Hello,

We make cleaning equipment for firms that wash façades, station roofs and bridges. We sell through dealers, who also do the repairs. Our customers hire lifts for most of this work and want something quicker: a washing quadcopter that takes hot water from a pump on the ground through a hose and sprays it at the wall ahead. We expect to sell 500 a year. It will be a premium tool, so reliability and easy repair come before price.

The pump is set to 70 bar, and the water is up to 80 °C. Our hoses and nozzle couplings have G1/4 threads, and the standard nozzle has a 1.2 mm orifice. The aircraft has to carry 1.7 kg of hanging hose and water, which is about 25 m, and fly for half an hour on a charge with it. Without the hose it should weigh no more than 9 kg. Ready to fly, it should be no longer or wider than 1.5 m, so that it can work under canopies and between columns.

The spray must start ahead of everything else on the aircraft. The propellers nearest the wall must come to no harm if they drift against a flat wall. Much of our work is beside steel, so it must hold its heading there. It should also sense obstacles on all sides, above and below.

It will be wet all day. We ask for IP45, and for use from -20 to 50 °C.

One person unloads it from a van, sets it up and packs it away again, by hand and without tools. A dealer should be able to change a motor with ordinary hand tools.

Please tell us what you would propose.

## Design

**What the jet and the hose ask**

At 70 bar, water leaves at √(2 × 7 MPa / 1000 kg/m³) = 118 m/s. Through 1.2 mm that is 0.134 kg/s, or 8 L/min, and a push of 0.134 × 118 = 16 N. The aircraft leans about 10° to hold it.

A DN5 hose, 9 mm outside, weighs about 68 g/m full, so 25 m makes the 1.7 kg. I budget 7.3 kg for the aircraft: 9.0 kg in flight, or 88 N. Each rotor is to give 42 N at most, 168 N together, which leaves 1.9 times the weight for gusts and control.

**Layout choices**

| Choice | Alternative | What settles it |
|---|---|---|
| 21 inch propellers | 18 inch | Half an hour would take 555 Wh, more than the 548 Wh on board |
| | 26 inch | About 1.47 m wide: fills the limit, with longer arms and lance |
| Rotors under the arms | Over them | The pods' tops stay free for antennas; the front masts rise 95 mm, where blades would sweep |
| Lance over the roof | Under the belly | The belly holds the hose anchor and camera port |
| Carbon lance with a steel liner | Water straight in the carbon tube | 7 MPa on an 18 mm bore pulls the glued ends with 1,781 N |
| | 20 × 1 steel tube | 257 g against 108 g |

The high lance costs some control. 16 N at 0.21 m over the arms is 3.4 N m, which takes 2.6 N more or less from each rotor. The nozzle ends 699 mm ahead of centre, nearly 50 mm beyond the guards.

The hose runs down the left side and crosses the blades' plane under the belly. A clip on the anchor carries its weight, but a tie on the left leg leads it down outside the skid, 0.2 m from the centre line. Its 17 N therefore tip the aircraft with 3.3 N m, or 2.7 N more or less at each rotor. The anchor is sized for 35 N, twice the hanging load.

**Half an hour in the air**

The four discs cover 0.89 m². Ideal hover power is 88^1.5 / √(2 × 1.225 × 0.89) = 560 W. At 60% overall efficiency, plus 20 W for electronics, that is about 950 W. Two packs with bought 274 Wh batteries last 35 minutes to empty. Either alone can carry the hover current, 21 A against a 60 A fuse.

Each rotor needs about 200 W at 3,000 rpm, or 0.64 N m, and 1.2 N m at 42 N. The direct-drive motor, at 130 rpm/V, gives 0.073 N m/A, so 1.3 N m at 18 A, its peak. The little over at 42 N rests on the assumed efficiency, so a bench run must show it. The motor can hold only 0.85 N m. At 10.7 kg, the jet and the hose bring the rear left rotor to 31.5 N, or about 0.9 N m, so a motor with a higher lasting rating must be chosen. Thrust goes through the lower of two sealed bearings onto a shoulder in the motor base.

**Arms that fold and still carry the thrust**

The front arm has the longer lever: 42 N × 0.28 m = 11.8 N m at the fold. The 22 × 20 mm carbon tube sees 29 MPa where it leaves its socket (9.7 N m / 331 mm³).

The fold is a fork and tongue with butt faces, locked by a nylon union nut on an M33 thread. Hand tightening won't keep the faces shut at full thrust, so the sleeve must also work as a bridging tube. Alone, it would see about 6 MPa at its flutes. Two short pins leave 8.6 mm between them for the wires, which therefore hardly change length in folding. Disc springs brake the loose arm.

**Keeping 70 bar off the carbon**

The 8 mm liner is welded to the nozzle holder and slides in an O-ring at the inlet, because hot water lengthens it by 0.5 mm. The pull on the glued ends falls to 7 MPa × 50 mm² = 352 N. A leaking O-ring would fill the carbon tube and bring back the 1,781 N, so a 2 mm weep hole drains its low end. Two sheet-metal saddles take the jet's push past the roof shell to the frame.

**Pieces and processes at 500 a year**

| Pieces | Material | Process | What it asks |
|---|---|---|---|
| Frame; brace | Aluminium 6061-T6 | Milled; laser-cut | Open tray, closed by a 3 mm brace |
| Forks, tongues | Aluminium 7075-T6 | Turned, milled | Round spigots and bores |
| Motor bases, bells | Aluminium 6061-T6 | Turned | Seats cut true to each other |
| Motor shafts | Stainless 420 | Turned, hardened, ground | Plain round seats |
| Hull, tower, nose, roof, antenna covers | ASA | Moulded | Draft, even walls |
| Pack cases | PC-ABS V0 | Moulded | Two halves, welded |
| Blades, pods, sleeves, collars, tees, lance holder | PA6-GF30 | Moulded | Large threads cut afterwards |
| Liner; water fittings | Stainless 316 | Sawn; turned | Lead-in for the O-ring |
| Saddles, anchor, camera bracket | Aluminium 5052-H32 | Laser-cut, bent | One thickness, 2 mm |
| Guard hubs, clamps, air duct | PA12 | Printed | No tools for odd shapes |
| Gaskets | Closed-cell foam | Die-cut | Flat shapes |

Carbon tubes, motor stators and magnets, bearings, cameras, radio, hose and couplers are bought.

**Guarding the front rotors**

Three posts stand 310 mm from each front shaft, joined below the blades by rails. A flat wall lying on the ends of two posts stays about 9 mm from the blade tips. Head-on, the nozzle meets the wall first; the guards serve when the aircraft yaws or drifts sideways. If it drifts sideways with its tail turned in by 5° or more, an unguarded rear propeller touches first.

**Wires and water**

Each arm carries two AWG16 power wires, three signal wires and an aerial cable, through slit grommets fitted afterwards. Each has its own slow 15 A fuse, which passes the 16 A of full thrust for seconds. The speed controller sits in the pod and is cooled by the motor base. Cameras plug into the flight board, and a fan draws outside air to its processor through vent fabric.

**Assembly and service**

Forks, belly, leg sockets and power board go onto the frame first; then arms, brace, deck, tower and roof; then legs, packs, lance, propellers and guards. Four long screws from above free a pod's cap and motor. On the rear pods the antenna is unscrewed first. Motor and controller are soldered together, so they are changed as one.

**Check against the brief**

- 500 a year: the processes suit it. Price: not costed.
- Mass under 9 kg: not yet shown. The budget is 7.3 kg, but adding up the pieces and wires gives about 8.1 kg, and rear guards and larger packs bring that to the full 9.0 kg. Stronger motors and the packs' longer cases, about 50 g, go beyond it, so as much must come off elsewhere, and the whole be weighed.
- Size under 1.5 m: met, 1.28 m long and 1.22 m wide. Rear guards add about 0.06 m to the length.
- 1.7 kg of hose: met in thrust, but not in the motors' lasting torque. Even at 9.8 kg in flight, thrust is 1.75 times the weight; at 10.7 kg, with rear guards and larger packs, it is 1.6 times.
- Half an hour: missed. At 9.8 kg the packs are empty after 30 minutes, which leaves no reserve for landing. Larger packs must add it. Rear guards take about 0.3 kg of the 0.9 kg left under the 9 kg; the other 0.6 kg, in cells, adds 135 Wh. In the present section that makes each pack about 38 mm longer and shifts weight aft, so the latch and the aircraft's balance have to be worked out anew. At 10.7 kg in flight, 683 Wh at 1,230 W last 33 minutes to empty. At 55% efficiency instead of 60% it would be 1,345 W and 30.5 minutes, so a hover test at that mass must show the reserve.
- 70 bar, 80 °C: met by calculation for the liner, which sees 43 MPa against a yield of 205. The glue at the lance's ends and the thermoplastic hose are to be tested hot.
- G1/4: met at both ends of the lance. On the ground, the pump's hose needs a G1/4 plug for the quick coupler, which isn't in the model yet.
- Spray ahead of everything: met, by the nearly 50 mm from guards to nozzle.
- Propellers at a flat wall: missed in part. The front ones clear it by 9 mm on paper, and a touch is to be tested; the rear ones have no guard, and must get guards like the front ones. With such a guard on, a rear arm would strike the front arm in folding, so how the guard comes off or folds away first has to be worked out. A ledge at blade height can pass between the posts, so they need a bowed rail at that height too.
- Heading beside steel: two satellite antennas 0.6 m apart give it without the compass; to be tested, above all under canopies, where they see little sky. There the cameras and the IMU must hold the heading, and how they do so is still to be worked out.
- Obstacles: six stereo cameras look all ways; to be tested.
- IP45 and -20 to 50 °C: to be tested. Cold cells give less charge, so a way to keep the packs warm at -20 °C must be found.
- Packing without tools: missed in part. The arms fold by hand, and packs and legs come off by hand, as do the guards once their cords to the arms are untied. Socket-head screws through the saddles' tops would keep the lance on until a key was found, so these four are thumb screws. With them and the plate's two out, the lance slides off forward with its holder and plate. The ties that hold the hose to the left leg and saddle are releasable ones, opened with the thumb. The hose's clip still needs a key, and must become a locking clip that opens by hand. Its closure has to be worked out: it must grip the hose, not shake loose, and leave room for fingers beside the hose.
- Motor change with hand tools: met. A 2.5 mm hexagon key undoes the four screws, and three plugs free the controller.

Other weak spots: 25 m of DN5 hose takes about a quarter of the pressure, so the jet gets some 54 bar. The buyer must say whether that cleans well enough; if not, the hose must be wider, and so heavier. The aircraft can't stay up with one motor out, and a parachute can't be relied on at the heights a 25 m hose allows, or under canopies. The manual therefore has the ground fenced off on every flight, as far out as the aircraft can fall, with nobody inside, the pilot included. The fold's stiffness at full thrust and hard landings are still to be tested.

**What holds up release**

The model that follows has no rear guards, bowed rails at blade height, larger packs, means to warm them, stronger motors, G1/4 plug for the pump's hose or hose clip that opens by hand. The guards and rails hold up any flight beside a wall, and all seven its release for sale, as does the heading under canopies.

design.py (build123d, millimetres) builds the pieces and their assembly, and ends with product, the parts list, where each made piece names the folder of its shop programs. Its other words: bodies: what moves as one, the first standing still; joins: how the copies of a body hold; joints: a tree, each at 0 in the pose drawn; stops: copies that meet at the end of a range; followers: pushed along until they touch; cables: drawn only; order: each copy with the way it comes from, and how far; show: about six seconds of the product at work; bends: pressed aside as the other moves; yearly: how many are made in a year; spec: the ratings, loads, sizes and flows of such a product; drives: what moves each axis; tools: tool points with their payload; balances: it walks, flies, swims or balances; harnesses: wires and cables with their ends, holds and runs, cut to length. Part 1 of 4:

FILE: design.py
"""Hose-fed washing quadcopter: folding airframe, lance, saddle and front rotor guards. +X points to the tail."""
import math
from functools import cache

from build123d import *


SIDES = (-1, 1)  # left, right
HOVER = 900  # height of the plane of the arms; the body's sizes count from it
WALL = 1.6  # moulded shells
M3, M3_CLEAR, M4, M4_CLEAR, M5, M5_CLEAR = 3, 3.4, 4, 4.5, 5, 5.3
PILOT, SMALL_PILOT, INSERT_HOLE = 2.3, 1.7, 4  # for 2.9 and 2.2 thread-forming screws and M3 inserts
GLUE_GAP = 0.2  # on the diameter, round carbon tubes and rods

# Seals of closed-cell foam, squeezed by a quarter to two fifths, and O-rings, squeezed by a fifth
FOAM, SEAM_GAP, GASKET_W = 2, 1.3, 3.5
POD_FOAM, POD_GAP, PLUG_FOAM, PLUG_GAP, FORK_FOAM, EYE_FOAM = 1, 0.65, 3, 1.9, 3, 4
CORD, SMALL_RING, RING_SEAT, RING_GAP = 2.5, 10, 15.6, 2

# Arms: hinge x, hinge y, angle from the centre line, length from hinge to rotor
FRONT_ARM, REAR_ARM = (-165, 100, 54, 280), (155, 105, 50, 248)
ARMS = [(side, arm) for arm in (FRONT_ARM, REAR_ARM) for side in SIDES]
ARM_NAMES = ["front left", "front right", "rear left", "rear right"]
ROTOR_CANT = 5
FOLD = 112
HINGE_TILT = 15  # a front arm sinks and a rear arm rises as it folds
ARM_D, ARM_BORE = 22, 20

# Fold, along the arm from the butt faces
JOINT_D, WIRE_BORE, FORK_HOLLOW, PIN_Y = 30, 14, (17, -50), 6.5
EAR_R, EAR_BLEND, EAR_ROOM, EAR_SLOT = 5, 4.2, 8.6, 7
PIN_D, PIN_L, PIN_Z = 4, 8, 4.3
BUSH_D, BUSH_L, BUSH_FLANGE = 5.5, 4, 0.75
DISC_D, DISC_BORE, DISC_T, DISC_CONE = 8, 4.2, 0.4, 0.05  # two nested disc springs, their cones pressed down from 0.2: 420 N, which brake the fold with 0.8 N m
TONGUE_EAR = (4.2, 7.5)
BUSH_TOP = TONGUE_EAR[1] + BUSH_FLANGE
FORK_EARS = (-BUSH_TOP, BUSH_TOP + 2 * DISC_T + DISC_CONE)
LOCK_D, LOCK_PITCH, LOCK_THREAD, CONE_X = 33, 2, (-24, -15), 17  # the sleeve is a union nut: it screws on the fork, and draws the tongue by its cone onto the butt faces
LOCK_RING, LOCK_GROOVE = (26, 2), (26.6, 13.2, 15.7)  # an O-ring on the tongue drags in the sleeve, which so neither turns nor slides by itself, tight or slack
SHANK_D, SPIGOT_D, SPIGOT = 22, 20, (54, 78)
FORK_SCREWS = (59, 68)
TUBE_SEAT, TONGUE_L, TONGUE_D = 20, 50, 26
ROOT_RIVET_X, ROOT_RIVET_HOLE, ROOT_RIVET_HEAD = 38, 3.3, 6.7  # a flush rivet clocks the tube, and with it the rotor's cant
SLEEVE_D, SLEEVE, SLEEVE_MOUTH, SLEEVE_FLUTES, SLEEVE_TRAVEL = 39, (LOCK_THREAD[0], 21), 27.4, 12, 46
GROMMET_BORE = 5.8

# Frame
FRAME_Z, FRAME_FLOOR, FRAME_SHELF, FRAME_WALL = 12, -9, -5, 2
FRAME_NOSE, FRAME_TAIL, FRAME_Y, BOSS_W, CUTTER_R = -133, 118, 64, 26, 4.2
LEG_PAD, LEG_BAY, RIB_X, RIB_W = (17, 78), 11, 17, 3
POST_Y, ROOF_POST_X, SHELL_POST_X, SADDLE_SCREWS = 60, -95, 93, (-50, -30)
FRAME_WINDOWS = [(-80, -23, -38, 38), (-11, 11, -46, 46), (24, 62, -56, 59), (66, 86, 30, 52), (66, 86, -52, -30), (-94, -66, 43, 54), (-94, -66, -54, -43), (-128, -114, -22, 22)]
PIN_RELIEF = (7.2, 56.5)  # half length and outer edge of the pockets under the pack sockets' pins
BRACE_T, BRACE_TIE, BRACE_STRUT, BRACE_BOSS = 3, 4.5, 9, 7  # the brace closes the frame to a box, and joins the legs over the top
BRACE_X, BRACE_Y, BRACE_NOSE, BRACE_KNOT, BRACE_TAIL = 14, (60.5, 68.5), (-106, 55), -32, 82
BRACE_TAP = (6, 8)  # depths of thread and core hole

# Hull: half plan (x, y, corner radius), tiers (z, inset), arm roots (from the hinge, half width, height, corner radius)
HULL_PLAN = [(128, 50, 14), (104, 78, 16), (-108, 78, 16), (-142, 44, 14)]
DECK_Z, BELLY_Z = 17, -27
HULL_TIERS = {1: [(0, 0), (13, 0.6), (DECK_Z, 4)], -1: [(0, 0), (-6, 0.4), (-23, 7), (BELLY_Z, 11)]}
ARM_ROOTS = {1: [(26, 17, 16, 13), (84, 34, 16.5, 9)], -1: [(26, 17, 17, 13), (84, 34, 25.5, 15)]}
LEG_BULGE_Y, LEG_BULGE_D = 68, {1: (48, 34), -1: (48, 45.5)}
WELL_D, WELL_FLOOR = 6.6, 2
DECK_HATCH = (-86, -39, -57, 57)
SPINE, SPINE_W, SPINE_DRAFT, SPINE_SCREWS, SPINE_GATE = (-29, 122), 31, 1.3, (-10, 56), (23, 0)
BUTTON_Z, BUTTON_D = 33, 12
RAIL_X, RAIL_Y, RAIL_W, RAIL_H = (-28, 112), 11, 1.4, 2
RAIL_LEAD = (12, 2.5)  # length and offset of the rails' ends, which steer a pack in
PACK_SEAT, PACK_SEAT_RISE = (-16, -10, -4, 6), 0.7  # ramps that close on the runners' front ends, so that a pack doesn't rock on its plug
RIM_H = RAIL_H + SEAM_GAP

# Tower and nose
TOWER, TOWER_Y, ROOF_Z, TOWER_R = (-106, -32), 78, 110, 8
TOWER_Z = (DECK_Z + SEAM_GAP, ROOF_Z - SEAM_GAP)
TOWER_HATCH = (-102, -36, -67, 67)
ROOF_POST = 8
NOSE_ROWS = [(SEAM_GAP, 0, 0), (9, 2.5, 0.3), (17, 10, 1.2), (23, 25, 4)]  # ahead of the tower, inset of the sides, of top and bottom
NOSE_SCREWS = (34, 93)
VENT_ROWS, VENT_L, VENT_W, VENT_Y, MEMBRANE = (31, 37, 43, 49, 55, 61), 38, 2.6, 23, (92, 40, 0.3)
VENT_Z, OUTLET_X = sum(VENT_ROWS) / len(VENT_ROWS), -77  # the fan draws air in at the nose, and it leaves by like slots in the belly
DUCT_KNEE, DUCT_WALL, DUCT_SCREWS = (-98, 50, 32, 53), 1.5, (30, 71)  # x, width, height and z where the duct has passed under the pilot camera
PILOT_CAMERA_Z, PILOT_CAMERA_SCREWS, PILOT_LENS = 84, 15, 16

# Roof
ROOF_PLAN = [(130, 60, 12), (112, 79, 12), (-122, 79, 12), (-140, 60, 12)]
ROOF_SEAM, ROOF_TOP = 124, 136
TRAY_TIERS, LID_TIERS = [(ROOF_SEAM, 0), (114, 0.5), (ROOF_Z, 4)], [(ROOF_SEAM, 0), (131.5, 0.4), (ROOF_TOP, 5)]
HUMP, HUMP_TIERS = (44, 120, -64, 64), [(ROOF_TOP - 1, 0), (ROOF_TOP + 3, 4)]
ROOF_HATCH, TRAY_GATE = (-86, -52, -60, 60), (-43, 0)
LID_SCREWS = [(x, side * y) for x, y in ((-74, 68), (-12, 68), (106, 50)) for side in SIDES]

# Sensors and lamps
EYE_L, EYE_W, EYE_BASE, EYE_D, RANGER_D, EYE_OUT, EYE_SCREWS = 84, 14, 34, 10, 8, 6, (24, 14)
EYE_FACE = 8.5  # from a camera's middle to the face that carries its gasket
ROOF_EYES = [(-127, 0, 180), (40, -66, -90), (40, 66, 90), (117, 0, 0)]  # x, y, heading
UP_EYE, DOWN_EYE = (92, 16, 126), (52, 16, -13)  # off the middle, to see past the hose
LAMP_D, LAMP_H, LAMP_LENS = 18, 8, 12
LAMP_SEAT = ROOF_TOP - WALL - SEAM_GAP - LAMP_H
ROOF_LAMPS, BELLY_LAMPS = [(22, side * 24) for side in SIDES], [(72, side * 38) for side in SIDES]
RADIO_X, RECEIVER_X, MODULE, MODULE_SCREWS = -97, 80, (28, 34, 5), 21
IMU_X, IMU = 105, (18, 24, 12)
COMPASS_AT, COMPASS, COMPASS_SCREWS = (-108, 28, 117), (14, 14, 4), 11  # in the roof's overhang, far from packs and power board

# Boards
BOARD_T, BOARD_SPACER = 1.6, 2
POWER_BOARD, BOARD_SCREWS = (-64, 28, -56, 56), [(RIB_X - 2, side * 46) for side in SIDES]
PACK_SOCKET_X, PACK_SOCKET, SOCKET_EARS, SOCKET_EAR_T, PACK_PLUG, PACK_PLUG_Z = -46, (12, 15, 48), 11, 2.4, (15 + PLUG_GAP, 10, 16), 34
PACK_PINS, PACK_PIN_D = [(i * 2.9, j * 4.4) for i in SIDES for j in SIDES], 2.4
FLIGHT_AT, FLIGHT_BOARD, FLIGHT_SCREWS = (-44, 0, 77), (138, 54), (128, 44)
PROCESSOR, SINK_GAP, SINK, SINK_BASE, SINK_FINS = (17, 2), 3, (40, 16), 4, (2, 6, 10, 13, 19.4)
FAN, FAN_T, FAN_PITCH, FAN_BORE, FAN_HUB, FAN_BLADES = 40, 10, 32, 37.4, 21, 7
ARM_PLUG_Y, PAYLOAD_PLUG_Y, LAMP_PLUG_Y, LINK_AT, CONTROL_AT, FLIGHT_PLUG_Y = (14, 27), 0, 38, (-44, -27), (-53.6, -31), 21.5
LINK_NETS = "+12V +12V GND GND CANH CANL DSHOT1 DSHOT2 DSHOT3 DSHOT4 TELEMETRY SDA1 SCL1 BEACON LAMP".split()
IMU_NETS, COMPASS_NETS = "+5V_CONTROL IMU_CANH IMU_CANL GND".split(), "+5V_COMPASS CANH CANL GND".split()
CONTROL_NETS = [*IMU_NETS, "SDA2", "SCL2", "PACK2_ON"]
USB_NETS = "+5V_{0} USB_{0}_D- USB_{0}_D+ GND".format
FLIGHT_PLUGS = {  # place along the board, upper or lower edge, nets
    "J1": (34.5, -1, " ".join(LINK_NETS)), "J2": (53.2, -1, " ".join(CONTROL_NETS)), "J3": (-27.5, -1, USB_NETS("DOWN")), "J4": (-39, -1, USB_NETS("RADIO") + " RADIO_TX RADIO_RX"), "J5": (-49.5, -1, "+5V_FAN FAN"),
    "J6": (27.5, 1, USB_NETS("FRONT")), "J7": (37.5, 1, USB_NETS("REAR")), "J8": (47.5, 1, USB_NETS("LEFT")), "J9": (56.2, 1, "+5V_BEACON BEACON"),
    "J10": (-27.5, 1, USB_NETS("PILOT")), "J11": (-37.5, 1, USB_NETS("UP")), "J12": (-47.5, 1, USB_NETS("RIGHT")), "J13": (-56.2, 1, "+5V_LAMP LAMP")}
ESC_BOARD, ESC_SCREWS, ESC_PAD, THERMAL_PAD = (-23, 25, -17, 17), [(20.5, 0), (-18, 12)], 1, 1.25
ESC_INLET_X, ESC_CAPACITOR_AT, ESC_RELIEF = 12, (20.2, 8.1), (9, 1.5)  # room in the motor base for the pins of the power plug and the capacitor

# Packs
PACK_Y, PACK_Z, PACK_W, PACK_H, PACK_R, PACK_WALL = 48, 63.5, 62, 88, 9, 2
PACK_X, PACK_SEAM, PACK_LAP, RUNNER_Y, PACK_PLAY = (TOWER[1] + PLUG_GAP, 135), 54, 2.5, 13.1, 0.15
RUNNER_W, RUNNER_L, RUNNER_TIP, RUNNER_DRAFT = 2.4, 64, 8, 0.01
PACK_RAMP, PACK_LEDGE = (1.5, 7), (126.5, 40, 3)  # rise and run of the bevel by which the latch presses a pack home; x, length and height of the finger ledges
PACK_STOPS = [(side * PACK_Y + edge * 18, z) for side in SIDES for edge in SIDES for z in (44, 90)]
LATCH, LATCH_X, LATCH_BOSS = (70, 22, 9.4), PACK_X[1] + 0.25, 10
DETENT_R, DETENT_TRACK, DETENT_DEPTH, DETENT_BALL, DETENT_STROKE = 9.5, 2.4, 1.2, 2.5, 0.8

# Motor pod, from the point where rotor and arm axes meet; +X points outward
POD_PLAN, POD_Z = [(29, 20.5, 11), (-26, 20.5, 6)], (-25, 15)
POD_SCREWS = [(x, side * 15.3) for x in (-11, 11) for side in SIDES]
POD_SOCKET, POD_SOCKET_D, TUBE_END, RIVET_X = (-38, -7), 27, -9, -32
LIGHT_Z, LIGHT_SIZE, LIGHT_T = -3, (26, 12), 3.4
RADIO_ANTENNA, SATELLITE_ANTENNA = (10, 52), (34, 30)
CAP_TOP = 20
MAST_X, MAST_D, MAST_TOP = 16, (22, 19), 95
NECK, NECK_TOP, DISH_X = (-4, 25, -11.5, 11.5), 28, 10
SMA, SMA_PITCH, SMA_TOP = 6.35, 0.706, 9.4  # SMA, 1/4-36 UNS: the antenna screws off to free the pod's screws
DISH_D, DISH_H, DOME_D, DOME_H = 51, 8, (45, 41), 39

# Motor
MOTOR_D, HUB_D, SHAFT_D = 66, 22, 8
BEARING_D, BEARING_W, BEARING_Z = 19, 6, (-35, -45.5)  # 698, back to back on a shoulder between them
BEARING_SEATS = (BEARING_D + 0.01, BEARING_D - 0.01)  # H7 for the upper ring, which the wave washer slides; M7 for the lower one, which takes the thrust
HUB_END, HUB_BORE, PRELOAD_H = BEARING_Z[1], 15, 1
BELL_BOSS_D, BELL_BOSS_Z, SHAFT_GROOVE = 12, -55, (7.2, 0.9)  # the boss lengthens the shaft's seat and centres the propeller; DIN 7993 A8 on the shaft
STATOR_D, STATOR_Z, SLOTS, MAGNETS = 60, (-42, -33), 24, 28
YOKE_BORE, YOKE_Z = 63.6, (-46.5, -29.5)
BELL_Z, BELL_WINDOWS, BELL_WINDOW = -50.5, 6, [(13, -3.6, 3), (26.5, -11.4, 3.5), (26.5, 11.4, 3.5), (13, 3.6, 3)]
LEAD_X, LEAD_HOLE, LEAD_PITCH, LEAD_D = -18.5, 11, 3.8, 1.5
LEADS = [(LEAD_X, k * LEAD_PITCH) for k in (-1, 0, 1)]  # the winding's terminal pins stand up through the speed controller
SHAFT_TOP = BEARING_Z[0] + BEARING_W - 0.4

# Propeller, 21 x 10 inch
PROP_HUB_T, PROP_SCREWS, BLADE_PIN, BLADE_PIN_D, PROP_PLATE_T = 6, 8.5, 19, 5, 2.5
BLADE_ROOT_R, BLADE_ROOT_T, BLADE_WASHER, BLADE_FOLD, PROP_PITCH = 9, 5, 1, 120, 254
BLADE_Z = BELL_Z - PROP_HUB_T - BLADE_WASHER - BLADE_ROOT_T / 2
BLADE_ROWS = [(9, 9, -9, 5, 5, 0), (24, 9.5, -10, 4.6, 3, 0.15), (44, 14, -20, 4.4, 1.3, 0.55), (70, 18, -30, 4.2, 0.9, 0.88), (100, 18, -31, 3.8, 0.9, 1), (135, 16, -28, 3.2, 0.9, 1),
              (170, 13, -23, 2.6, 0.9, 1), (205, 9, -18, 2, 0.9, 1), (232, 3, -15, 1.5, 0.9, 1), (247.5, -6, -13, 1.1, 0.9, 1)]  # from the pin, leading edge, trailing edge, thickness, edge, share of the pitch

# Legs, down from the point where the leg's axis leaves the frame
SKID_Y, SKID_Z, LEG_SPLAY = 180, -271, 24
LEG_L = (-FRAME_Z - SKID_Z) / math.cos(math.radians(LEG_SPLAY))
LEG_Y = SKID_Y - LEG_L * math.sin(math.radians(LEG_SPLAY))
SOCKET_D, SOCKET_L, SOCKET_BORE, SOCKET_FLOOR, SOCKET_THREAD, SOCKET_PITCH = 30, 42, 18, 19, 10, 1.5
SOCKET_SCREWS = [(side * 7, y) for y in (-6.6, 7) for side in SIDES]
KEY_PIN_Z, KEY_PIN_D, KEY_PIN_L = 24, 4, 28
PLUG_FLANGE, PLUG_D, STRUT_TOP, PLUG_END = 3, 25, 71, 101
STRUT_D, STRUT_BORE, STRUT_FOOT = 27, 24, 12
COLLAR_D, COLLAR_Z, COLLAR_WING = 36, (-48, -33), 27
SKID_D, SKID_BORE, SKID_L = 20, 18, 344
TEE_L, TEE_H, TEE_SCREWS = 44, 40, ((27, 17.5), (0, 14.5))  # height and half length of each cross screw's seat
FOOT_D, FOOT_BORE, FOOT_L, FOOT_END = 27, 19.4, 28, 3

# Sheet metal: paths are the middle of the sheet
SHEET, BEND_R = 2, 2.5
PLATE, PLATE_T, PLATE_KNOBS = (-128, -20, -70, 70), 3, [(-112, side * 60) for side in SIDES]
PLATE_WINDOWS = [(-103, -60, 34, 62), (-103, -60, -62, -34), (-110, -72, -18, 18), (-48, -28, -48, 48)]
SADDLE_X, SADDLE_Y = (-58, -22), 81.5
SADDLE_PATH = [(52, BELLY_Z - 1.5 * SHEET), (74, BELLY_Z - 1.5 * SHEET), (SADDLE_Y, -5), (SADDLE_Y, ROOF_TOP + PLATE_T + SHEET / 2), (52, ROOF_TOP + PLATE_T + SHEET / 2)]
SADDLE_BAR = [(SADDLE_X[1], 41), (100, 23, 5), (100, 58, 5), (SADDLE_X[1], 76)]
SADDLE_TIE_SLOT = (92, 40)  # for the tie that holds the hose
ANCHOR_Y, ANCHOR_TAB, ANCHOR_X, ANCHOR_L, ANCHOR_LEAN = 68, 25, -14, 66, 22
ANCHOR_PATH = [(SADDLE_X[0], BELLY_Z - SHEET / 2), (ANCHOR_X, BELLY_Z - SHEET / 2), (ANCHOR_X - ANCHOR_L * math.sin(math.radians(ANCHOR_LEAN)), BELLY_Z - SHEET / 2 - ANCHOR_L * math.cos(math.radians(ANCHOR_LEAN)))]
ANCHOR_EYE, ANCHOR_WINDOW = (-59, 6), [(-17, -16, 2), (0, -36, 2), (17, -16, 2)]  # down the tab; the eye is the loop's
CLIP_AT, CLIP_BORE, CLIP_W, CLIP_T, CLIP_LINER, CLIP_SCREW = (-8.5, -44), 8, 12, 0.8, 1.5, 12.5  # a lined P-clip, a size under the hose, grips it and opens to free it
ANCHOR_SHAPE = [(-ANCHOR_TAB, -14), (-7, -ANCHOR_L, 6), (7, -ANCHOR_L, 6), (ANCHOR_TAB, -14)]
LOOP_D, LOOP_CORD = 36, 3.5
BRACKET_ROOT, BRACKET_KNEE, BRACKET_DROP, BRACKET_REACH, BRACKET_Y = -96, -160, 30, 76, 57
BRACKET_PATH = [(BRACKET_ROOT, BELLY_Z - SHEET / 2), (BRACKET_KNEE, BELLY_Z - SHEET / 2),
                (BRACKET_KNEE - BRACKET_REACH * math.cos(math.radians(BRACKET_DROP)), BELLY_Z - SHEET / 2 - BRACKET_REACH * math.sin(math.radians(BRACKET_DROP)))]
BRACKET_WAIST = [(BRACKET_ROOT + 1, 33), (BRACKET_ROOT + 1, BRACKET_Y + 1), (-150, BRACKET_Y + 1), (-122, 33, 6)]
BRACKET_WINDOWS, DAMPER_AT = [(10, 44, -43, 43), (49, 90, -43, 43)], (70, 50)  # along the slope from the knee
PORT_SCREWS, PORT_LEAD = [(x, side * 26) for x in (-120, -104) for side in SIDES], (-112, 0)

# Lance, along its axis from the holder's rear face
LANCE_AT, LANCE_DIP, LANCE_D, LANCE_BORE, LANCE_TUBE = (-54, 0, 206), 3, 20, 18, (10, 548)
HOLDER_D, HOLDER_L, HOLDER_TAPER = 44, 114, 60
PEDESTAL, HOLDER_FOOT = (-122, -62, -15, 15), (-126, -52, 31.5)
HOLDER_SCREWS = [(x, side * 26.5) for x in (-118, -66) for side in SIDES]  # outside the barrel, where a key reaches them from above
HOLDER_WALL, HOLDER_FOOT_T, HOLDER_GAP, HOLDER_RIBS = 2.2, 3.2, 0.3, (42, 78, 96)
PINCH_SCREWS = [(z, side * 15.5) for z in (20, 54) for side in SIDES]  # along the lance and over it
BANDS, BAND_D, BAND_L = (HOLDER_L, 199), 23.5, 32
LINER_D, LINER_BORE, LINER = 8, 6.8, (19, 541)
LINER_TIP_D, LINER_TAPER, LINER_TIP_R, LINER_BLEND_R = 7.2, 15, 0.1, 2  # lead-in for the O-ring to ISO 3601-2, both edges rounded, fitted with silicone grease
LINER_PLAY, LINER_RING, LINER_GROOVE = 2, 1.5, (10.4, 24, 26)  # hot water lengthens the liner, which slides in an O-ring of the inlet
WEEP_D, WEEP_SETBACK = 2, 6  # drains the room round the liner, behind the nozzle holder, so that a leak puts no pressure on the bonded ends
G14, G14_PITCH, G14_STUD, G14_DEPTH = 13.16, 1.337, 12, 15  # G1/4 ports to ISO 1179-1, with faces over 20.6 across
INLET, NOZZLE_HOLDER, COUPLER_L, NOZZLE_L = (-4, 30), (533, 582), 41, 23
INLET_D, NOZZLE_HEAD, PORT_FLATS = 26, (24, 7), 22
TIE_AT, TIE_W, TIE_T, TIE_TAIL, TIE_LEAN = 32, 7.6, 1.8, 158, 8
HOSE_D, HOSE_END_L, HOSE_TIE_AT = 9, 18, 165
GROUND_COUPLER_AT, GROUND_COUPLER_D, GROUND_COUPLER_L = (330, -200), 22, 56  # where the pump's hose is coupled on

# Guards, about the rotor's axis
GUARD_R, GUARD_Z, GUARD_DROP, GUARD_SKEW, GUARD_STEP = 310, -15, 90, 9, 59
SPOKE_D, POST_D, RAIL_D, CHORD_D, STAY_D = 8, 6, 3, 4, 6
SPOKE_ROOT, ROD_SETBACK, RAIL_Z, POST_FOOT = 34, 7, 2.2, 6
ELBOW = (26, 20, 6)  # along the spoke, down the post, beyond the post
STAY_Y, STAY_X, CLAMP_X, CLAMP_W, CLAMP_BOLTS = 27, (-82, 4), -68, 20, 16.5
STAY_LEAD = 1.5  # chamfer of a stay's tip and of its hole


def whole(half):
    """A plan from its right half."""
    return [*half, *((x, -y, *r) for x, y, *r in reversed(half))]


def oblong(x0, x1, y0, y1, r=0):
    return [(x1, y0, r), (x1, y1, r), (x0, y1, r), (x0, y0, r)]


def corners(points):
    """Each corner of a closed figure: its point, its radius, and the ways back and onward."""
    for before, (x, y, *r), after in zip(points[-1:] + points[:-1], points, points[1:] + points[:1]):
        here = Vector(x, y)
        yield here, r[0] if r else 0, (Vector(*before[:2]) - here).normalized(), (Vector(*after[:2]) - here).normalized()


def inset(points, by):
    """A convex figure drawn in all round."""
    return [(*tuple(p + (a + b).normalized() * by / math.sin(math.radians(a.get_angle(b)) / 2))[:2], r and max(r - by, 0.5)) for p, r, a, b in corners(points)]


def outline(points, plane=Plane.XY):
    """A sketch through corners (x, y) or (x, y, radius)."""
    with BuildSketch(plane) as sketch:
        with BuildLine():
            ends = []
            for p, r, a, b in corners(points):
                half = math.radians(a.get_angle(b)) / 2
                ends.append((p + a * r / math.tan(half), p + b * r / math.tan(half)))
                if r:
                    ThreePointArc(ends[-1][0], p + (a + b).normalized() * (r / math.sin(half) - r), ends[-1][1])
            for (_, start), (end, _) in zip(ends, ends[1:] + ends[:1]):
                Line(start, end)
        make_face()
    return sketch.sketch


def level(z):
    return Plane.XY.offset(z)


def tiered(plan, tiers, plane=Plane.XY):
    """A drafted body: the plan, drawn in at each (height, inset)."""
    with BuildPart() as body:
        loft([outline(inset(plan, by), plane.offset(z)) for z, by in tiers], ruled=True)
    return body.part


def hollow(tiers, wall):
    """The tiers of the room in a shell that is open at its first tier."""
    way = math.copysign(1, tiers[-1][0] - tiers[0][0])
    return [(z - way * wall * (1 if (z, by) == tiers[-1] else 0.4), by + wall * (0.4 if (z, by) == tiers[-1] and len(tiers) > 2 else 1)) for z, by in tiers]


def turned(profile, axis=Axis.Z):
    """A body of revolution from corners (radius, place along the axis)."""
    with BuildPart() as body:
        revolve(outline(profile, Plane.XZ if axis == Axis.Z else Plane.YX), axis)
    return body.part


def peg(a, b, d, far_d=None):
    """A round from a to b, tapered if it has two diameters."""
    plane, length = Plane(a, z_dir=Vector(b) - Vector(a)), (Vector(b) - Vector(a)).length
    return Solid.make_cone(d / 2, far_d / 2, length, plane) if far_d else Solid.make_cylinder(d / 2, length, plane)


def pegs(places, z0, z1, d, draft=0):
    """Upright rounds, d across at z0 and wider by the draft (degrees) toward z1."""
    return [peg((x, y, z0), (x, y, z1), d, draft and d + 2 * abs(z1 - z0) * math.tan(math.radians(draft))) for x, y in places]


def pair(x, y):
    return [(x, side * y) for side in SIDES]


def beside(middle, y):
    return [(middle[0], middle[1] + side * y) for side in SIDES]


def folded(path):
    """The section of a sheet bent along a path."""
    points = [Vector(*p) for p in path]
    ways = [(b - a).normalized() for a, b in zip(points, points[1:])]
    faces = {side: [] for side in SIDES}
    for p, a, b in zip(points, ways[:1] + ways, ways + ways[-1:]):
        out, turn = Vector(0, 0, 1).cross(a + b) / (1 + a.dot(b)) * SHEET / 2, a.cross(b).Z
        for side in SIDES:
            faces[side].append((*tuple(p + out * side)[:2], 0 if abs(turn) < 1e-6 else BEND_R + SHEET * (turn * side < 0)))
    return faces[-1] + faces[1][::-1]


# Places in the body's frame

def fold_side(side, arm):
    return side if arm[0] > 0 else -side


def arm_place(side, arm):
    x, y, angle, _ = arm
    return Pos(x, side * y) * Rot(0, 0, side * (angle if x > 0 else 180 - angle))


def hinge_place(side, arm):
    return arm_place(side, arm) * Rot(90 - 90 * fold_side(side, arm) + side * HINGE_TILT, 0, 0)


def pod_place(side, arm):
    return arm_place(side, arm) * Pos(arm[3], 0) * Rot(-fold_side(side, arm) * ROTOR_CANT, 0, 0)


def leg_seat(side):
    return Rot(0, 0, 90 - 90 * side) * Pos(0, LEG_Y, -FRAME_Z)


def at(place, x=0, y=0, z=0):
    return list((place * Pos(x, y, z)).position)


def way(place, x=0, y=0, z=0):
    return list(Vector(at(place, x, y, z)) - place.position)


LANCE_PLACE = Pos(LANCE_AT) * Rot(0, -90 - LANCE_DIP, 0)  # its X points up
BRACKET_SLOPE = Pos(BRACKET_KNEE, 0, BELLY_Z - SHEET / 2) * Rot(0, 0, 180) * Rot(0, BRACKET_DROP, 0)
ROOF_POSTS, SHELL_POSTS = pair(ROOF_POST_X, POST_Y), pair(SHELL_POST_X, POST_Y)
SADDLE_POSTS = [p for x in SADDLE_SCREWS for p in pair(x, POST_Y)]
EAR_SCREWS = [p for end in SIDES for p in pair(PACK_SOCKET_X + end * SOCKET_EARS, PACK_Y)]
POWER_SCREWS = EAR_SCREWS + BOARD_SCREWS
BRACE_SCREWS = [*pair(*BRACE_NOSE), *pair(BRACE_TAIL, BRACE_Y[0]), *(p for side in SIDES for y in BRACE_Y for p in pair(side * BRACE_X, y))]
MODULE_POSTS = [p for x in (RADIO_X, RECEIVER_X, IMU_X) for p in pair(x, MODULE_SCREWS)]
LEG_SCREWS = [at(leg_seat(side), *p)[:2] for side in SIDES for p in SOCKET_SCREWS]
EYE_PLACES = [*(Pos(x, y, ROOF_SEAM) * Rot(0, 0, heading) * Rot(180 * (y < 0), 0, 0) for x, y, heading in ROOF_EYES),
              Pos(UP_EYE) * Rot(0, 0, 180) * Rot(0, -90, 0), Pos(DOWN_EYE) * Rot(0, 90, 0)]  # each looks along its X
SIDE_EYE_SCREWS = [at(place, 0, side * EYE_SCREWS[0])[:2] for place in EYE_PLACES[:4] for side in SIDES]
UP_EYE_SCREWS, DOWN_EYE_SCREWS, COMPASS_POSTS = beside(UP_EYE, EYE_SCREWS[1]), beside(DOWN_EYE, EYE_SCREWS[1]), beside(COMPASS_AT, COMPASS_SCREWS)
SPOKE_ANGLES = [GUARD_SKEW + k * GUARD_STEP for k in (-1, 0, 1)]
NOSE_X = TOWER[0] - NOSE_ROWS[-1][0]
VENTS = [Plane.YZ.location * Pos(0, VENT_Z, NOSE_X), Pos(OUTLET_X, 0, BELLY_Z) * Rot(0, 0, 90)]  # inlet and outlet; Z points into the shell
SPINE_LEAN = SPINE_DRAFT / (ROOF_Z - DECK_Z + 1)
BUTTON_PLACE = Pos(SPINE[1] - SPINE_LEAN * (BUTTON_Z - DECK_Z + 1), 0, BUTTON_Z) * Rot(0, -math.degrees(SPINE_LEAN), 0) * Plane.YZ.location
LATCH_SEAT = Plane.YZ.location * Pos(0, PACK_Z, LATCH_X)


# Body

def arm_line_meets(arm, start, along, x=None, y=None):
    """Where a line in a right arm's frame crosses the body's x or y."""
    p, d = at(arm_place(1, arm), *start), way(arm_place(1, arm), *along)
    t = (y - p[1]) / d[1] if x is None else (x - p[0]) / d[0]
    return p[0] + t * d[0], p[1] + t * d[1]


def frame_figures():
    """The frame's outline, the room in it, the bays between which cross ribs and seats stay, and the wells for the legs' outer screws."""
    half, inner_y, (pad_x, pad_y) = BOSS_W / 2, FRAME_Y - FRAME_WALL, LEG_PAD
    mouth = lambda arm, y: (*at(arm_place(1, arm), -SPIGOT[0], y)[:2], 1)
    flank = lambda arm, aside, **line: (*arm_line_meets(arm, (0, aside), (1, 0), **line), CUTTER_R)
    heel = lambda arm, **line: (*arm_line_meets(arm, (-SPIGOT[1], 0), (0, 1), **line), CUTTER_R)
    plan = [flank(REAR_ARM, -half, x=FRAME_TAIL), mouth(REAR_ARM, -half), mouth(REAR_ARM, half), flank(REAR_ARM, half, y=FRAME_Y),
            (pad_x, FRAME_Y, CUTTER_R), (pad_x, pad_y, 8), (-pad_x, pad_y, 8), (-pad_x, FRAME_Y, CUTTER_R),
            (*arm_line_meets(FRONT_ARM, (-SPIGOT[0], 0), (0, 1), y=FRAME_Y), 1), mouth(FRONT_ARM, half), flank(FRONT_ARM, half, x=FRAME_NOSE)]
    boss_x, boss_y, r = BRACE_X + BRACE_BOSS / 2, BRACE_Y[0] - BRACE_BOSS / 2, CUTTER_R
    ramp, tail_x = inner_y - boss_y, BRACE_TAIL - BRACE_BOSS / 2
    boss = [(boss_x + ramp - 1, inner_y, r), (boss_x - 1, boss_y, 3), (LEG_BAY, boss_y, 0.5), (LEG_BAY, inner_y, r)]
    room = [heel(REAR_ARM, x=FRAME_TAIL - FRAME_WALL), heel(REAR_ARM, y=boss_y), (tail_x, boss_y, 3), (tail_x - ramp, inner_y, r), *boss, *((-x, *rest) for x, *rest in boss[::-1]),
            heel(FRONT_ARM, y=inner_y), heel(FRONT_ARM, x=FRAME_NOSE + FRAME_WALL)]
    leg_wells = [oblong(-LEG_BAY, LEG_BAY, *sorted((side * FRAME_Y, side * (pad_y - FRAME_WALL))), r) for side in SIDES]
    shelf_x, shelf_y, rib, (relief, relief_y) = EAR_SCREWS[0][0] - 4, PACK_Y - 4, RIB_X + RIB_W / 2, PIN_RELIEF
    notch = [(PACK_SOCKET_X + relief, shelf_y, 2), (PACK_SOCKET_X + relief, relief_y, r), (PACK_SOCKET_X - relief, relief_y, r), (PACK_SOCKET_X - relief, shelf_y, 2)]
    bays = [[*room[:5], (rib, boss_y + rib - boss_x + 1, r)],
            [(-rib, shelf_y, r), *notch, (shelf_x, shelf_y, 3.5), (shelf_x, inner_y, r), *room[-2:]],
            [(LEG_BAY, inner_y, r), (-LEG_BAY, inner_y, r)]]
    return whole(plan), whole(room), [whole(bay) for bay in bays], leg_wells


FORK_SEAT = [(0, -SPIGOT[0]), (SPIGOT_D / 2 + 0.4, -SPIGOT[0]), (SPIGOT_D / 2, -SPIGOT[0] - 0.4), (SPIGOT_D / 2, -SPIGOT[1] - 3), (0, -SPIGOT[1] - 3 - 0.3 * SPIGOT_D)]


def make_frame():
    (plan, room, bays, leg_wells), half = frame_figures(), BOSS_W / 2
    with BuildPart() as frame:
        extrude(outline(plan), FRAME_Z, both=True)
        extrude(outline(room, level(FRAME_SHELF)), 2 * FRAME_Z, mode=Mode.SUBTRACT)
        for figures, top in ((bays, FRAME_SHELF), (leg_wells, FRAME_Z)):
            for figure in figures:
                extrude(outline(figure, level(FRAME_FLOOR)), top - FRAME_FLOOR, mode=Mode.SUBTRACT)
        for window in FRAME_WINDOWS:
            extrude(outline(oblong(*window, 5), level(FRAME_FLOOR)), -FRAME_Z, mode=Mode.SUBTRACT)
        for side, arm in ARMS:
            place, out = arm_place(side, arm), -fold_side(side, arm)
            add(place * turned(FORK_SEAT, Axis.X), mode=Mode.SUBTRACT)
            for s in FORK_SCREWS:
                add([peg(at(place, -s), at(place, -s, out * half), M3_CLEAR), peg(at(place, -s, out * half), at(place, -s, out * (half - 1.7)), 6.8, M3_CLEAR)], mode=Mode.SUBTRACT)
        add(pegs(ROOF_POSTS, -FRAME_Z, FRAME_Z, M3_CLEAR) + pegs(LEG_SCREWS, -FRAME_Z, FRAME_FLOOR, M4_CLEAR), mode=Mode.SUBTRACT)
        add(pegs(SADDLE_POSTS + POWER_SCREWS + MODULE_POSTS, -FRAME_Z, FRAME_SHELF, M3), mode=Mode.SUBTRACT)
        add(pegs(SHELL_POSTS, -FRAME_Z, FRAME_Z, 2.5), mode=Mode.SUBTRACT)
        add([p for side in SIDES for p in pegs(SHELL_POSTS, side * FRAME_Z, side * (FRAME_Z - 8), M3)], mode=Mode.SUBTRACT)
        for d, depth in zip((M3, 2.5), BRACE_TAP):
            add(pegs(BRACE_SCREWS, FRAME_Z, FRAME_Z - depth, d), mode=Mode.SUBTRACT)
    return frame.part


def make_frame_brace():
    ties = [ends for side in SIDES for ends in (((BRACE_X, side * BRACE_Y[0]), (BRACE_TAIL, -side * BRACE_Y[0])), ((BRACE_X, side * sum(BRACE_Y) / 2), (-BRACE_X, side * sum(BRACE_Y) / 2)),
                                                ((-BRACE_X, side * BRACE_Y[0]), (BRACE_KNOT, 0)), ((BRACE_KNOT, 0), (BRACE_NOSE[0], side * BRACE_NOSE[1])))]
    with BuildPart() as brace:
        with BuildSketch():
            for a, b in ties:
                SlotCenterPoint((Vector(a) + Vector(b)) / 2, b, BRACE_TIE)
            with Locations(*[(side * BRACE_X, 0) for side in SIDES]):
                SlotCenterToCenter(2 * BRACE_Y[1], BRACE_STRUT, rotation=90)
            with Locations(*BRACE_SCREWS[:4], (BRACE_KNOT, 0)):
                Circle(BRACE_STRUT / 2)
        extrude(amount=BRACE_T)
        with Locations(*[(x, y, BRACE_T) for x, y in BRACE_SCREWS]):
            CounterSinkHole(M3_CLEAR / 2, M3_CLEAR, counter_sink_angle=90)
    return brace.part


@cache
def hull_form(up, wall=0):
    """The hull above (1) or below (-1) its seam; with a wall, the room inside it."""
    tiers = hollow(HULL_TIERS[up], wall)
    seam, top = tiers[0][0], tiers[-1][0]
    with BuildPart() as root:
        sections = []
        for k, (s, half, high, r) in enumerate(ARM_ROOTS[up]):
            lean = Plane.YZ.rotated((0, (3 * k - 1) * up, 0))
            sections.append(outline([(wall - half, seam), (half - wall, seam), (half - wall - high / 10, up * (high - wall), r - wall), (wall - half + high / 10, up * (high - wall), r - wall)],
                                    Plane((-s - wall * (1 - 2 * k), 0, 0), lean.x_dir, lean.z_dir)))
        loft(sections, ruled=True)
    with BuildPart() as form:
        add(tiered(whole(HULL_PLAN), tiers))
        add([arm_place(side, arm) * root.part for side, arm in ARMS])
        add([peg((0, y, seam), (0, y, top), *(d - 2 * wall for d in LEG_BULGE_D[up])) for _, y in pair(0, LEG_BULGE_Y)])
    return form.part


def fork_passages():
    return [peg(at(arm_place(*arm), -20), at(arm_place(*arm), -30), SHANK_D + 0.4) for arm in ARMS]


def wells(places, seat, mouth, wall=0):
    """Wells that sink screw heads to a seat; with a wall, the cups round them."""
    return pegs(places, seat - math.copysign(WELL_FLOOR, mouth - seat) * bool(wall), mouth, WELL_D + 2 * wall, 1)


BELLY_WELLS = (ROOF_POSTS + SHELL_POSTS, -FRAME_Z - WELL_FLOOR, BELLY_Z)
DECK_WELLS = (SHELL_POSTS, FRAME_Z + WELL_FLOOR, DECK_Z + RAIL_H)


def rim(plan, tiers):
    """A low wall just inside a plan."""
    with BuildPart() as wall:
        add(tiered(plan, tiers))
        add(tiered(inset(plan, RAIL_W), [(z, -by) for z, by in tiers]), mode=Mode.SUBTRACT)
    return wall.part


def vent_slots():
    with BuildPart() as slots:
        with BuildSketch():
            with Locations(*[(side * VENT_Y, z - VENT_Z) for side in SIDES for z in VENT_ROWS]):
                SlotOverall(VENT_L, VENT_W)
        extrude(amount=WALL)
    return slots.part


def make_belly_shell():
    floor, eye_screws, eye_seat = BELLY_Z + WALL / 2, DOWN_EYE_SCREWS, DOWN_EYE[2] - EYE_W / 2
    with BuildPart() as belly:
        add(hull_form(-1))
        add(hull_form(-1, WALL), mode=Mode.SUBTRACT)
        split(bisect_by=level(-SEAM_GAP), keep=Keep.BOTTOM)
        add(Pos(DOWN_EYE[:2]) * rim(oblong(-EYE_W / 2, EYE_W / 2, 1 - EYE_L / 2, EYE_L / 2 - 1, 3), [(floor, 0), (BELLY_Z + WALL + 1, 0.2)]))  # bites into the camera's gasket
        add(wells(*BELLY_WELLS[:2], floor, 1.3) + pegs(SADDLE_POSTS, -FRAME_Z, floor, 6.4, 1) + pegs(PORT_SCREWS, BELLY_Z + 8, floor, 5.6, 1) + pegs(eye_screws, eye_seat, floor, 4.6, 1))
        add(wells(*BELLY_WELLS) + fork_passages() + pegs(SADDLE_POSTS, -FRAME_Z, BELLY_Z, M3_CLEAR, 0.6) + pegs(PORT_SCREWS, BELLY_Z + 6.8, BELLY_Z, PILOT), mode=Mode.SUBTRACT)
        add(pegs(BELLY_WELLS[0], -FRAME_Z, BELLY_Z, M3_CLEAR) + pegs(eye_screws, eye_seat, BELLY_Z + 1.2, SMALL_PILOT), mode=Mode.SUBTRACT)
        for places, d in ((beside(DOWN_EYE, EYE_BASE), EYE_D), ([DOWN_EYE[:2]], RANGER_D), (BELLY_LAMPS, LAMP_LENS), ([PORT_LEAD], 9)):
            add(pegs(places, BELLY_Z, BELLY_Z + WALL, d + 0.3), mode=Mode.SUBTRACT)
        with BuildSketch(level(BELLY_Z)):
            with Locations(*pair(0, LEG_Y - (floor + FRAME_Z) * math.tan(math.radians(LEG_SPLAY)))):
                SlotOverall(SOCKET_D + 4.2, SOCKET_D + 0.6, rotation=90)
        extrude(amount=WALL, mode=Mode.SUBTRACT)
        add(VENTS[1] * vent_slots(), mode=Mode.SUBTRACT)
    return belly.part


def spine_form(wall=0):
    return tiered(oblong(*SPINE, -SPINE_W / 2, SPINE_W / 2, 5), [(DECK_Z - 1 - 2 * wall, wall), (ROOF_Z - wall, SPINE_DRAFT + wall)])


def pack_rail(y, out, z, up):
    """A rail whose runner passes on its outer side: the rear end leans away from it, and the seat closes on it."""
    half, (lead, aside), tiers = RAIL_W / 2, RAIL_LEAD, [(z - up * 0.5, 0), (z + up * RAIL_H, 0.1)]
    knee, sole = RAIL_X[1] - lead, RUNNER_Y + RUNNER_W / 2 - RAIL_Y
    seat = lambda rise: [(0, -0.4), (sole + 0.1, -0.4), (sole, rise), (half + rise + 0.05, rise), (half + rise - 0.05, RAIL_H - 0.1), (0, RAIL_H - 0.1)]
    with BuildPart() as rail:
        loft([outline([(RAIL_X[0] + by, y - half + by), (knee, y - half + by), (RAIL_X[1] - by, y - out * aside - half + by),
                       (RAIL_X[1] - by, y - out * aside + half - by), (knee, y + half - by), (RAIL_X[0] + by, y + half - by)], level(height)) for height, by in tiers], ruled=True)
        loft([outline([(y + out * a, z + up * b) for a, b in seat(rise)], Plane.YZ.offset(x)) for x, rise in zip(PACK_SEAT, (-0.2, PACK_SEAT_RISE, PACK_SEAT_RISE, -0.2))], ruled=True)
    return rail.part


def guides(z, up):
    """The rails that guide the packs, and the rim that locates the tower."""
    return [rim(inset(oblong(*TOWER_HATCH, 3), 0.2), [(z - up * 0.5, 0), (z + up * RIM_H, 0.1)]), *(pack_rail(side * PACK_Y + out * RAIL_Y, out, z, up) for side in SIDES for out in SIDES)]


def latch_seat():
    """The boss for the latch's pivot, and the ring that bears the latch and has the four notches of its detent."""
    deep, half = SPINE[1] - 2.5 - LATCH_X, DETENT_TRACK / 2
    with BuildPart() as seat:
        add(turned([(DETENT_R - half, 0), (DETENT_R + half, 0), (DETENT_R + half + 0.15, deep), (DETENT_R - half - 0.15, deep)]))
        for plane in (Plane.XZ, Plane.YZ):
            extrude(outline([(-2 * DETENT_DEPTH, DETENT_DEPTH), (0, -DETENT_DEPTH), (2 * DETENT_DEPTH, DETENT_DEPTH)], plane), 2 * DETENT_R, both=True, mode=Mode.SUBTRACT)
        add(pegs([(0, 0)], 0, deep, LATCH_BOSS, 1))
        add(pegs([(0, 0)], SPINE[1] - LATCH_X, 0, M4 + 1), mode=Mode.SUBTRACT)
    return LATCH_SEAT * seat.part


def make_deck_shell():
    spine_screws = [(x, 0) for x in SPINE_SCREWS]
    with BuildPart() as deck:
        add([hull_form(1), spine_form(), latch_seat()])
        add([hull_form(1, WALL), spine_form(WALL)], mode=Mode.SUBTRACT)
        add(wells(*DECK_WELLS[:2], DECK_Z - WALL / 2, 1.3) + pegs(ROOF_POSTS, FRAME_Z, DECK_Z - WALL / 2, 7, 1) + pegs(spine_screws, ROOF_Z - 10, ROOF_Z - WALL / 2, 5.6, 1))
        add(guides(DECK_Z, 1))
        for _, y in pair(0, FRAME_Y - FRAME_WALL / 2):  # ribs that set the packs' weight on the frame's walls
            add(tiered(oblong(BRACE_X + BRACE_STRUT, BRACE_TAIL - BRACE_STRUT, y - 0.6, y + 0.6), [(DECK_Z - WALL / 2, 0), (FRAME_Z + 0.1, 0.06)]))
        add(wells(*DECK_WELLS) + fork_passages() + pegs(spine_screws, ROOF_Z - 8.8, ROOF_Z, PILOT), mode=Mode.SUBTRACT)
        add(pegs(ROOF_POSTS + SHELL_POSTS, FRAME_Z, DECK_Z, M3_CLEAR), mode=Mode.SUBTRACT)
        add(BUTTON_PLACE * peg((0, 0, 1), (0, 0, -2 * WALL), BUTTON_D + 0.2), mode=Mode.SUBTRACT)
        extrude(outline(oblong(*DECK_HATCH, 1.5), level(DECK_Z)), -WALL, mode=Mode.SUBTRACT)
    return deck.part


def tower_section(x, sides=0, ends=0, wall=0):
    return outline(oblong(sides + wall - TOWER_Y, TOWER_Y - sides - wall, TOWER_Z[0] + ends + wall, TOWER_Z[1] - ends - wall, TOWER_R - wall), Plane.YZ.offset(x))


def tower_form(wall=0):
    with BuildPart() as form:
        loft([tower_section(TOWER[0] - wall, 0, 0, wall), tower_section(TOWER[1] - wall, 1.2, 0.7 * bool(wall), wall)], ruled=True)
    return form.part


FLIGHT_PLACE = Plane(FLIGHT_AT, (0, -1, 0), (-1, 0, 0)).location
FLIGHT_HOLES = [(i * FLIGHT_SCREWS[0] / 2, j * FLIGHT_SCREWS[1] / 2) for i in SIDES for j in SIDES]


def make_tower_shell():
    with BuildPart() as tower:
        add(tower_form())
        add(tower_form(WALL), mode=Mode.SUBTRACT)
        add([FLIGHT_PLACE * p for p in pegs(FLIGHT_HOLES, 0, FLIGHT_AT[0] - TOWER[1] + WALL / 2, 5.8, 1)])
        add([FLIGHT_PLACE * p for p in pegs(FLIGHT_HOLES, -10, 0, PILOT - 0.1, 0.55)], mode=Mode.SUBTRACT)
        add([Plane.YZ.location * p for p in pegs(PACK_STOPS + [(0, PACK_Z)], PACK_X[0], TOWER[1] - WALL / 2, 3.4, 3)])  # the middle one is the sprue's
        for z in TOWER_Z:
            extrude(outline(oblong(*TOWER_HATCH, 3), level(z)), 3, both=True, mode=Mode.SUBTRACT)
        with BuildSketch(Plane.YZ.offset(TOWER[1])):
            with Locations(*[(side * PACK_Y, PACK_PLUG_Z) for side in SIDES]):
                RectangleRounded(PACK_PLUG[1] + 2, PACK_PLUG[2] + 2, 1.5)
        extrude(amount=-WALL, mode=Mode.SUBTRACT)
    return tower.part


def nose_form(wall=0):
    with BuildPart() as form:
        loft([tower_section(TOWER[0] - ahead + wall * (1 if ahead == NOSE_ROWS[-1][0] else 0.5), sides, ends, wall) for ahead, sides, ends in NOSE_ROWS], ruled=True)
    return form.part


NOSE_SEAT = ROOF_POST_X - ROOF_POST / 2 - WELL_FLOOR
NOSE_HOLES = [(side * POST_Y, z) for side in SIDES for z in NOSE_SCREWS]
PILOT_CAMERA_X = NOSE_X + 8
DUCT_HOLES = [(side * DUCT_SCREWS[0], DUCT_SCREWS[1]) for side in SIDES]

def make_nose_cap():
    across = lambda solids: [Plane.YZ.location * s for s in solids]
    bosses = [(side * PILOT_CAMERA_SCREWS, PILOT_CAMERA_Z) for side in SIDES] + DUCT_HOLES
    with BuildPart() as nose:
        add(nose_form())
        add(nose_form(WALL).cut(*across(wells(NOSE_HOLES, NOSE_SEAT, NOSE_X, 1.3))), mode=Mode.SUBTRACT)
        add(across(wells(NOSE_HOLES, NOSE_SEAT, TOWER[0] - SEAM_GAP, 1.3)))
        add(across(wells(NOSE_HOLES, NOSE_SEAT, NOSE_X)), mode=Mode.SUBTRACT)
        add(across(pegs(bosses, PILOT_CAMERA_X, NOSE_X + WALL / 2, 4.6, 1)))
        add(across(pegs(NOSE_HOLES, NOSE_SEAT + WELL_FLOOR, NOSE_SEAT, M3_CLEAR) + pegs(bosses, PILOT_CAMERA_X, NOSE_X + WALL, SMALL_PILOT)), mode=Mode.SUBTRACT)
        add([VENTS[0] * vent_slots(), *across(pegs([(0, PILOT_CAMERA_Z)], NOSE_X, NOSE_X + WALL, PILOT_LENS + 0.4))], mode=Mode.SUBTRACT)
    return nose.part


def duct_form(hollowed):
    """From the inlet's fabric, under the pilot camera, to the fan's eye, between the heads of its screws."""
    fan_x, eye = FLIGHT_AT[0] - BOARD_T - SINK_GAP - SINK[1] - FAN_T, FAN - 0.8
    rows = [(NOSE_X + WALL + MEMBRANE[2], MEMBRANE[0] - 2, MEMBRANE[1] - 2, VENT_Z, 4), (*DUCT_KNEE, 10), *((fan_x - gap, eye, eye, FLIGHT_AT[2], eye / 2 - 0.2) for gap in (5, 0.4))]
    with BuildPart() as form:
        loft([outline(inset(oblong(-width / 2, width / 2, z - height / 2, z + height / 2, r), DUCT_WALL * hollowed), Plane.YZ.offset(x)) for x, width, height, z, r in rows], ruled=True)
    return form.part


def make_air_duct():
    with BuildPart() as duct:
        add(duct_form(False))
        with BuildSketch(Plane.YZ.offset(PILOT_CAMERA_X)):
            for y, z in DUCT_HOLES:
                SlotCenterPoint((y, z - 5), (y, z), 7)
            with Locations(*DUCT_HOLES):
                Circle(1.3, mode=Mode.SUBTRACT)
        extrude(amount=DUCT_WALL)
        add(duct_form(True), mode=Mode.SUBTRACT)
    return duct.part


def make_roof_post():
    with BuildPart() as post:
        extrude(outline(oblong(-ROOF_POST / 2, ROOF_POST / 2, -ROOF_POST / 2, ROOF_POST / 2), level(DECK_Z)), ROOF_Z - DECK_Z)
        for z, inward in ((DECK_Z, 1), (ROOF_Z, -1)):
            add(pegs([(0, 0)], z, z + 10 * inward, M3) + pegs([(0, 0)], z, z + 12 * inward, 2.5), mode=Mode.SUBTRACT)
        add([peg((-ROOF_POST, 0, z), (ROOF_POST, 0, z), M3) for z in NOSE_SCREWS], mode=Mode.SUBTRACT)
    return post.part


def eye_windows(places):
    return [place * peg((EYE_W / 2 + 1, y, 0), (EYE_W / 2 + EYE_OUT + 1, y, 0), d + 0.3) for place in places for y, d in ((-EYE_BASE, EYE_D), (0, RANGER_D), (EYE_BASE, EYE_D))]


def tray_form(wall=0):
    return tiered(whole(ROOF_PLAN), hollow(TRAY_TIERS, wall))


def make_roof_tray():
    floor = ROOF_Z + WALL / 2
    with BuildPart() as tray:
        add(tray_form())
        add(tray_form(WALL), mode=Mode.SUBTRACT)
        split(bisect_by=level(ROOF_SEAM - SEAM_GAP), keep=Keep.BOTTOM)
        add(guides(ROOF_Z, -1) + pegs([TRAY_GATE], ROOF_Z - RIM_H, floor, 4, 3))
        add(rim(inset(oblong(*ROOF_HATCH, 4), -RAIL_W - 0.2), [(floor, 0), (ROOF_Z + WALL + RAIL_H, 0.2)]))  # keeps stray water from the hatch
        for places, seat, d, pilot in ((SIDE_EYE_SCREWS, ROOF_SEAM - EYE_W / 2, 4.6, SMALL_PILOT), (UP_EYE_SCREWS, UP_EYE[2] - EYE_W / 2, 4.6, SMALL_PILOT),
                                       (COMPASS_POSTS, COMPASS_AT[2], 4.6, SMALL_PILOT), (LID_SCREWS, ROOF_SEAM, 5.8, PILOT)):
            add(pegs(places, seat, floor, d, 0.6))
            add(pegs(places, ROOF_Z + 1.3, seat, pilot - 0.1, 0.55), mode=Mode.SUBTRACT)
        add(pegs(ROOF_LAMPS, LAMP_SEAT, floor, LAMP_D - 1, 0.6))
        add(pegs(ROOF_LAMPS, ROOF_Z + WALL, LAMP_SEAT, LAMP_D - 4, 0.6) + eye_windows(EYE_PLACES[:4]), mode=Mode.SUBTRACT)
        add(pegs(ROOF_POSTS + [(x, 0) for x in SPINE_SCREWS], ROOF_Z, ROOF_Z + WALL, M3_CLEAR), mode=Mode.SUBTRACT)
        add(pegs([SPINE_GATE], ROOF_Z, ROOF_Z + 0.5, 7), mode=Mode.SUBTRACT)  # room for the stub of the deck's sprue
        extrude(outline(oblong(*ROOF_HATCH, 4), level(ROOF_Z)), WALL, mode=Mode.SUBTRACT)
    return tray.part


def lid_form(wall=0):
    with BuildPart() as form:
        add(tiered(whole(ROOF_PLAN), hollow(LID_TIERS, wall)))
        add(tiered(oblong(*HUMP, 14), [(z - wall, by + wall / 2) for z, by in HUMP_TIERS]))
    return form.part


LID_WELLS = (LID_SCREWS, ROOF_SEAM + WELL_FLOOR, HUMP_TIERS[1][0])
LID_INSERTS = SADDLE_POSTS + PLATE_KNOBS


def make_roof_lid():
    with BuildPart() as lid:
        add(lid_form())
        add(lid_form(WALL).cut(*wells(*LID_WELLS, 1.3), *pegs(LID_INSERTS, ROOF_TOP - 7.2, ROOF_TOP, 7.6, 1)), mode=Mode.SUBTRACT)
        add(wells(*LID_WELLS) + eye_windows(EYE_PLACES[:5]) + pegs(LID_INSERTS, ROOF_TOP - 6, ROOF_TOP, INSERT_HOLE), mode=Mode.SUBTRACT)
        add(pegs(LID_SCREWS, ROOF_SEAM, ROOF_TOP, M3_CLEAR) + pegs(ROOF_LAMPS, ROOF_TOP - WALL, ROOF_TOP, LAMP_LENS + 0.3), mode=Mode.SUBTRACT)
    return lid.part


PACK_SECTION = oblong(-PACK_W / 2, PACK_W / 2, -PACK_H / 2, PACK_H / 2, PACK_R)


def pack_form(end, wall=0):
    """The front (0) or rear (1) half of a pack."""
    x, (rise, run) = PACK_X[end], PACK_RAMP
    rear = [(PACK_SEAM - 0.4 * wall, wall), (x - 5 - 0.4 * wall, 0.8 + wall), (x - rise - 0.9 * wall, 3.5 + 0.6 * wall), (x - wall, 3.5 + run + 0.1 * wall)]
    return tiered(PACK_SECTION, rear if end else hollow([(PACK_SEAM, 0), (x + 2, 0.8), (x, 2.8)], wall), Plane.YZ)


def runners(end):
    root, crest = PACK_H / 2 - 1.4, (ROOF_Z - DECK_Z) / 2 - PACK_PLAY
    rows = [(s, RUNNER_W / 2 - s * RUNNER_DRAFT, top - s * RUNNER_DRAFT) for s, top in ((0, crest), (RUNNER_L, crest), (RUNNER_L + RUNNER_TIP, PACK_H / 2 - 0.3))]
    with BuildPart() as ribs:
        for y in (-RUNNER_Y, RUNNER_Y):
            for up in SIDES:
                loft([outline(oblong(y - w, y + w, *sorted((up * root, up * top))), Plane.YZ.offset(PACK_SEAM + (2 * end - 1) * s)) for s, w, top in rows], ruled=True)
    return ribs.part


def make_pack_front():
    with BuildPart() as case:
        add([pack_form(0), runners(0)])
        add(pack_form(0, PACK_WALL), mode=Mode.SUBTRACT)
        extrude(outline(inset(PACK_SECTION, PACK_WALL / 2), Plane.YZ.offset(PACK_SEAM)), -PACK_LAP, mode=Mode.SUBTRACT)
        with Locations((PACK_X[0], 0, PACK_PLUG_Z - PACK_Z)):
            Box(2 * PACK_WALL, PACK_PLUG[1] + 0.4, PACK_PLUG[2] + 0.4, mode=Mode.SUBTRACT)
    return case.part


def make_pack_rear():
    x, length, high = PACK_LEDGE
    with BuildPart() as case:
        add([pack_form(1), runners(1)])
        add([tiered(oblong(x, x + PACK_WALL, -length / 2, length / 2, 0.8), [(side * (PACK_W / 2 - 1.4), 0), (side * (PACK_W / 2 - 0.8 + high), 0.2)], Plane.XZ) for side in SIDES])
        extrude(outline(inset(PACK_SECTION, PACK_WALL / 2 + 0.05), Plane.YZ.offset(PACK_SEAM)), 0.1 - PACK_LAP)
        add(pack_form(1, PACK_WALL), mode=Mode.SUBTRACT)
        extrude(outline(inset(PACK_SECTION, PACK_WALL), Plane.YZ.offset(PACK_SEAM - 0.4 * PACK_WALL)), -PACK_LAP, mode=Mode.SUBTRACT)
    return case.part


def latch_form(wall=0):
    length, width, high = LATCH
    return tiered(whole([(length / 2, 6, 5), (0, width / 2 + 0.5, 20), (-length / 2, 6, 5)]), hollow([(0, 0), (high - 1.5, 0.2), (high, 1.7)], wall))


DETENTS = [(side * DETENT_R, 0) for side in SIDES]


def make_pack_latch(bore=M4):
    with BuildPart() as latch:
        add(latch_form())
        add(latch_form(2), mode=Mode.SUBTRACT)
        add(pegs([(0, 0)], 0, LATCH[2] - 1, 9.4, 1) + pegs(DETENTS, 0, LATCH[2] - 1, 7.4, 1))
        add(pegs([(0, 0)], 0, LATCH[2], BLADE_PIN_D + 0.2) + pegs(DETENTS, 0, LATCH[2], bore), mode=Mode.SUBTRACT)
    return latch.part


def sink_section():
    half, points = SINK[0] / 2, []
    for x in SINK_FINS:
        points += [(x - 0.6, SINK_BASE), (x - 0.6, SINK[1]), (x + 0.6, SINK[1]), (x + 0.6, SINK_BASE)]
    points[-1] = (half, 0)
    return [(-x, z) for x, z in reversed(points)] + points


FAN_HOLES = [(i * FAN_PITCH / 2, j * FAN_PITCH / 2) for i in SIDES for j in SIDES]
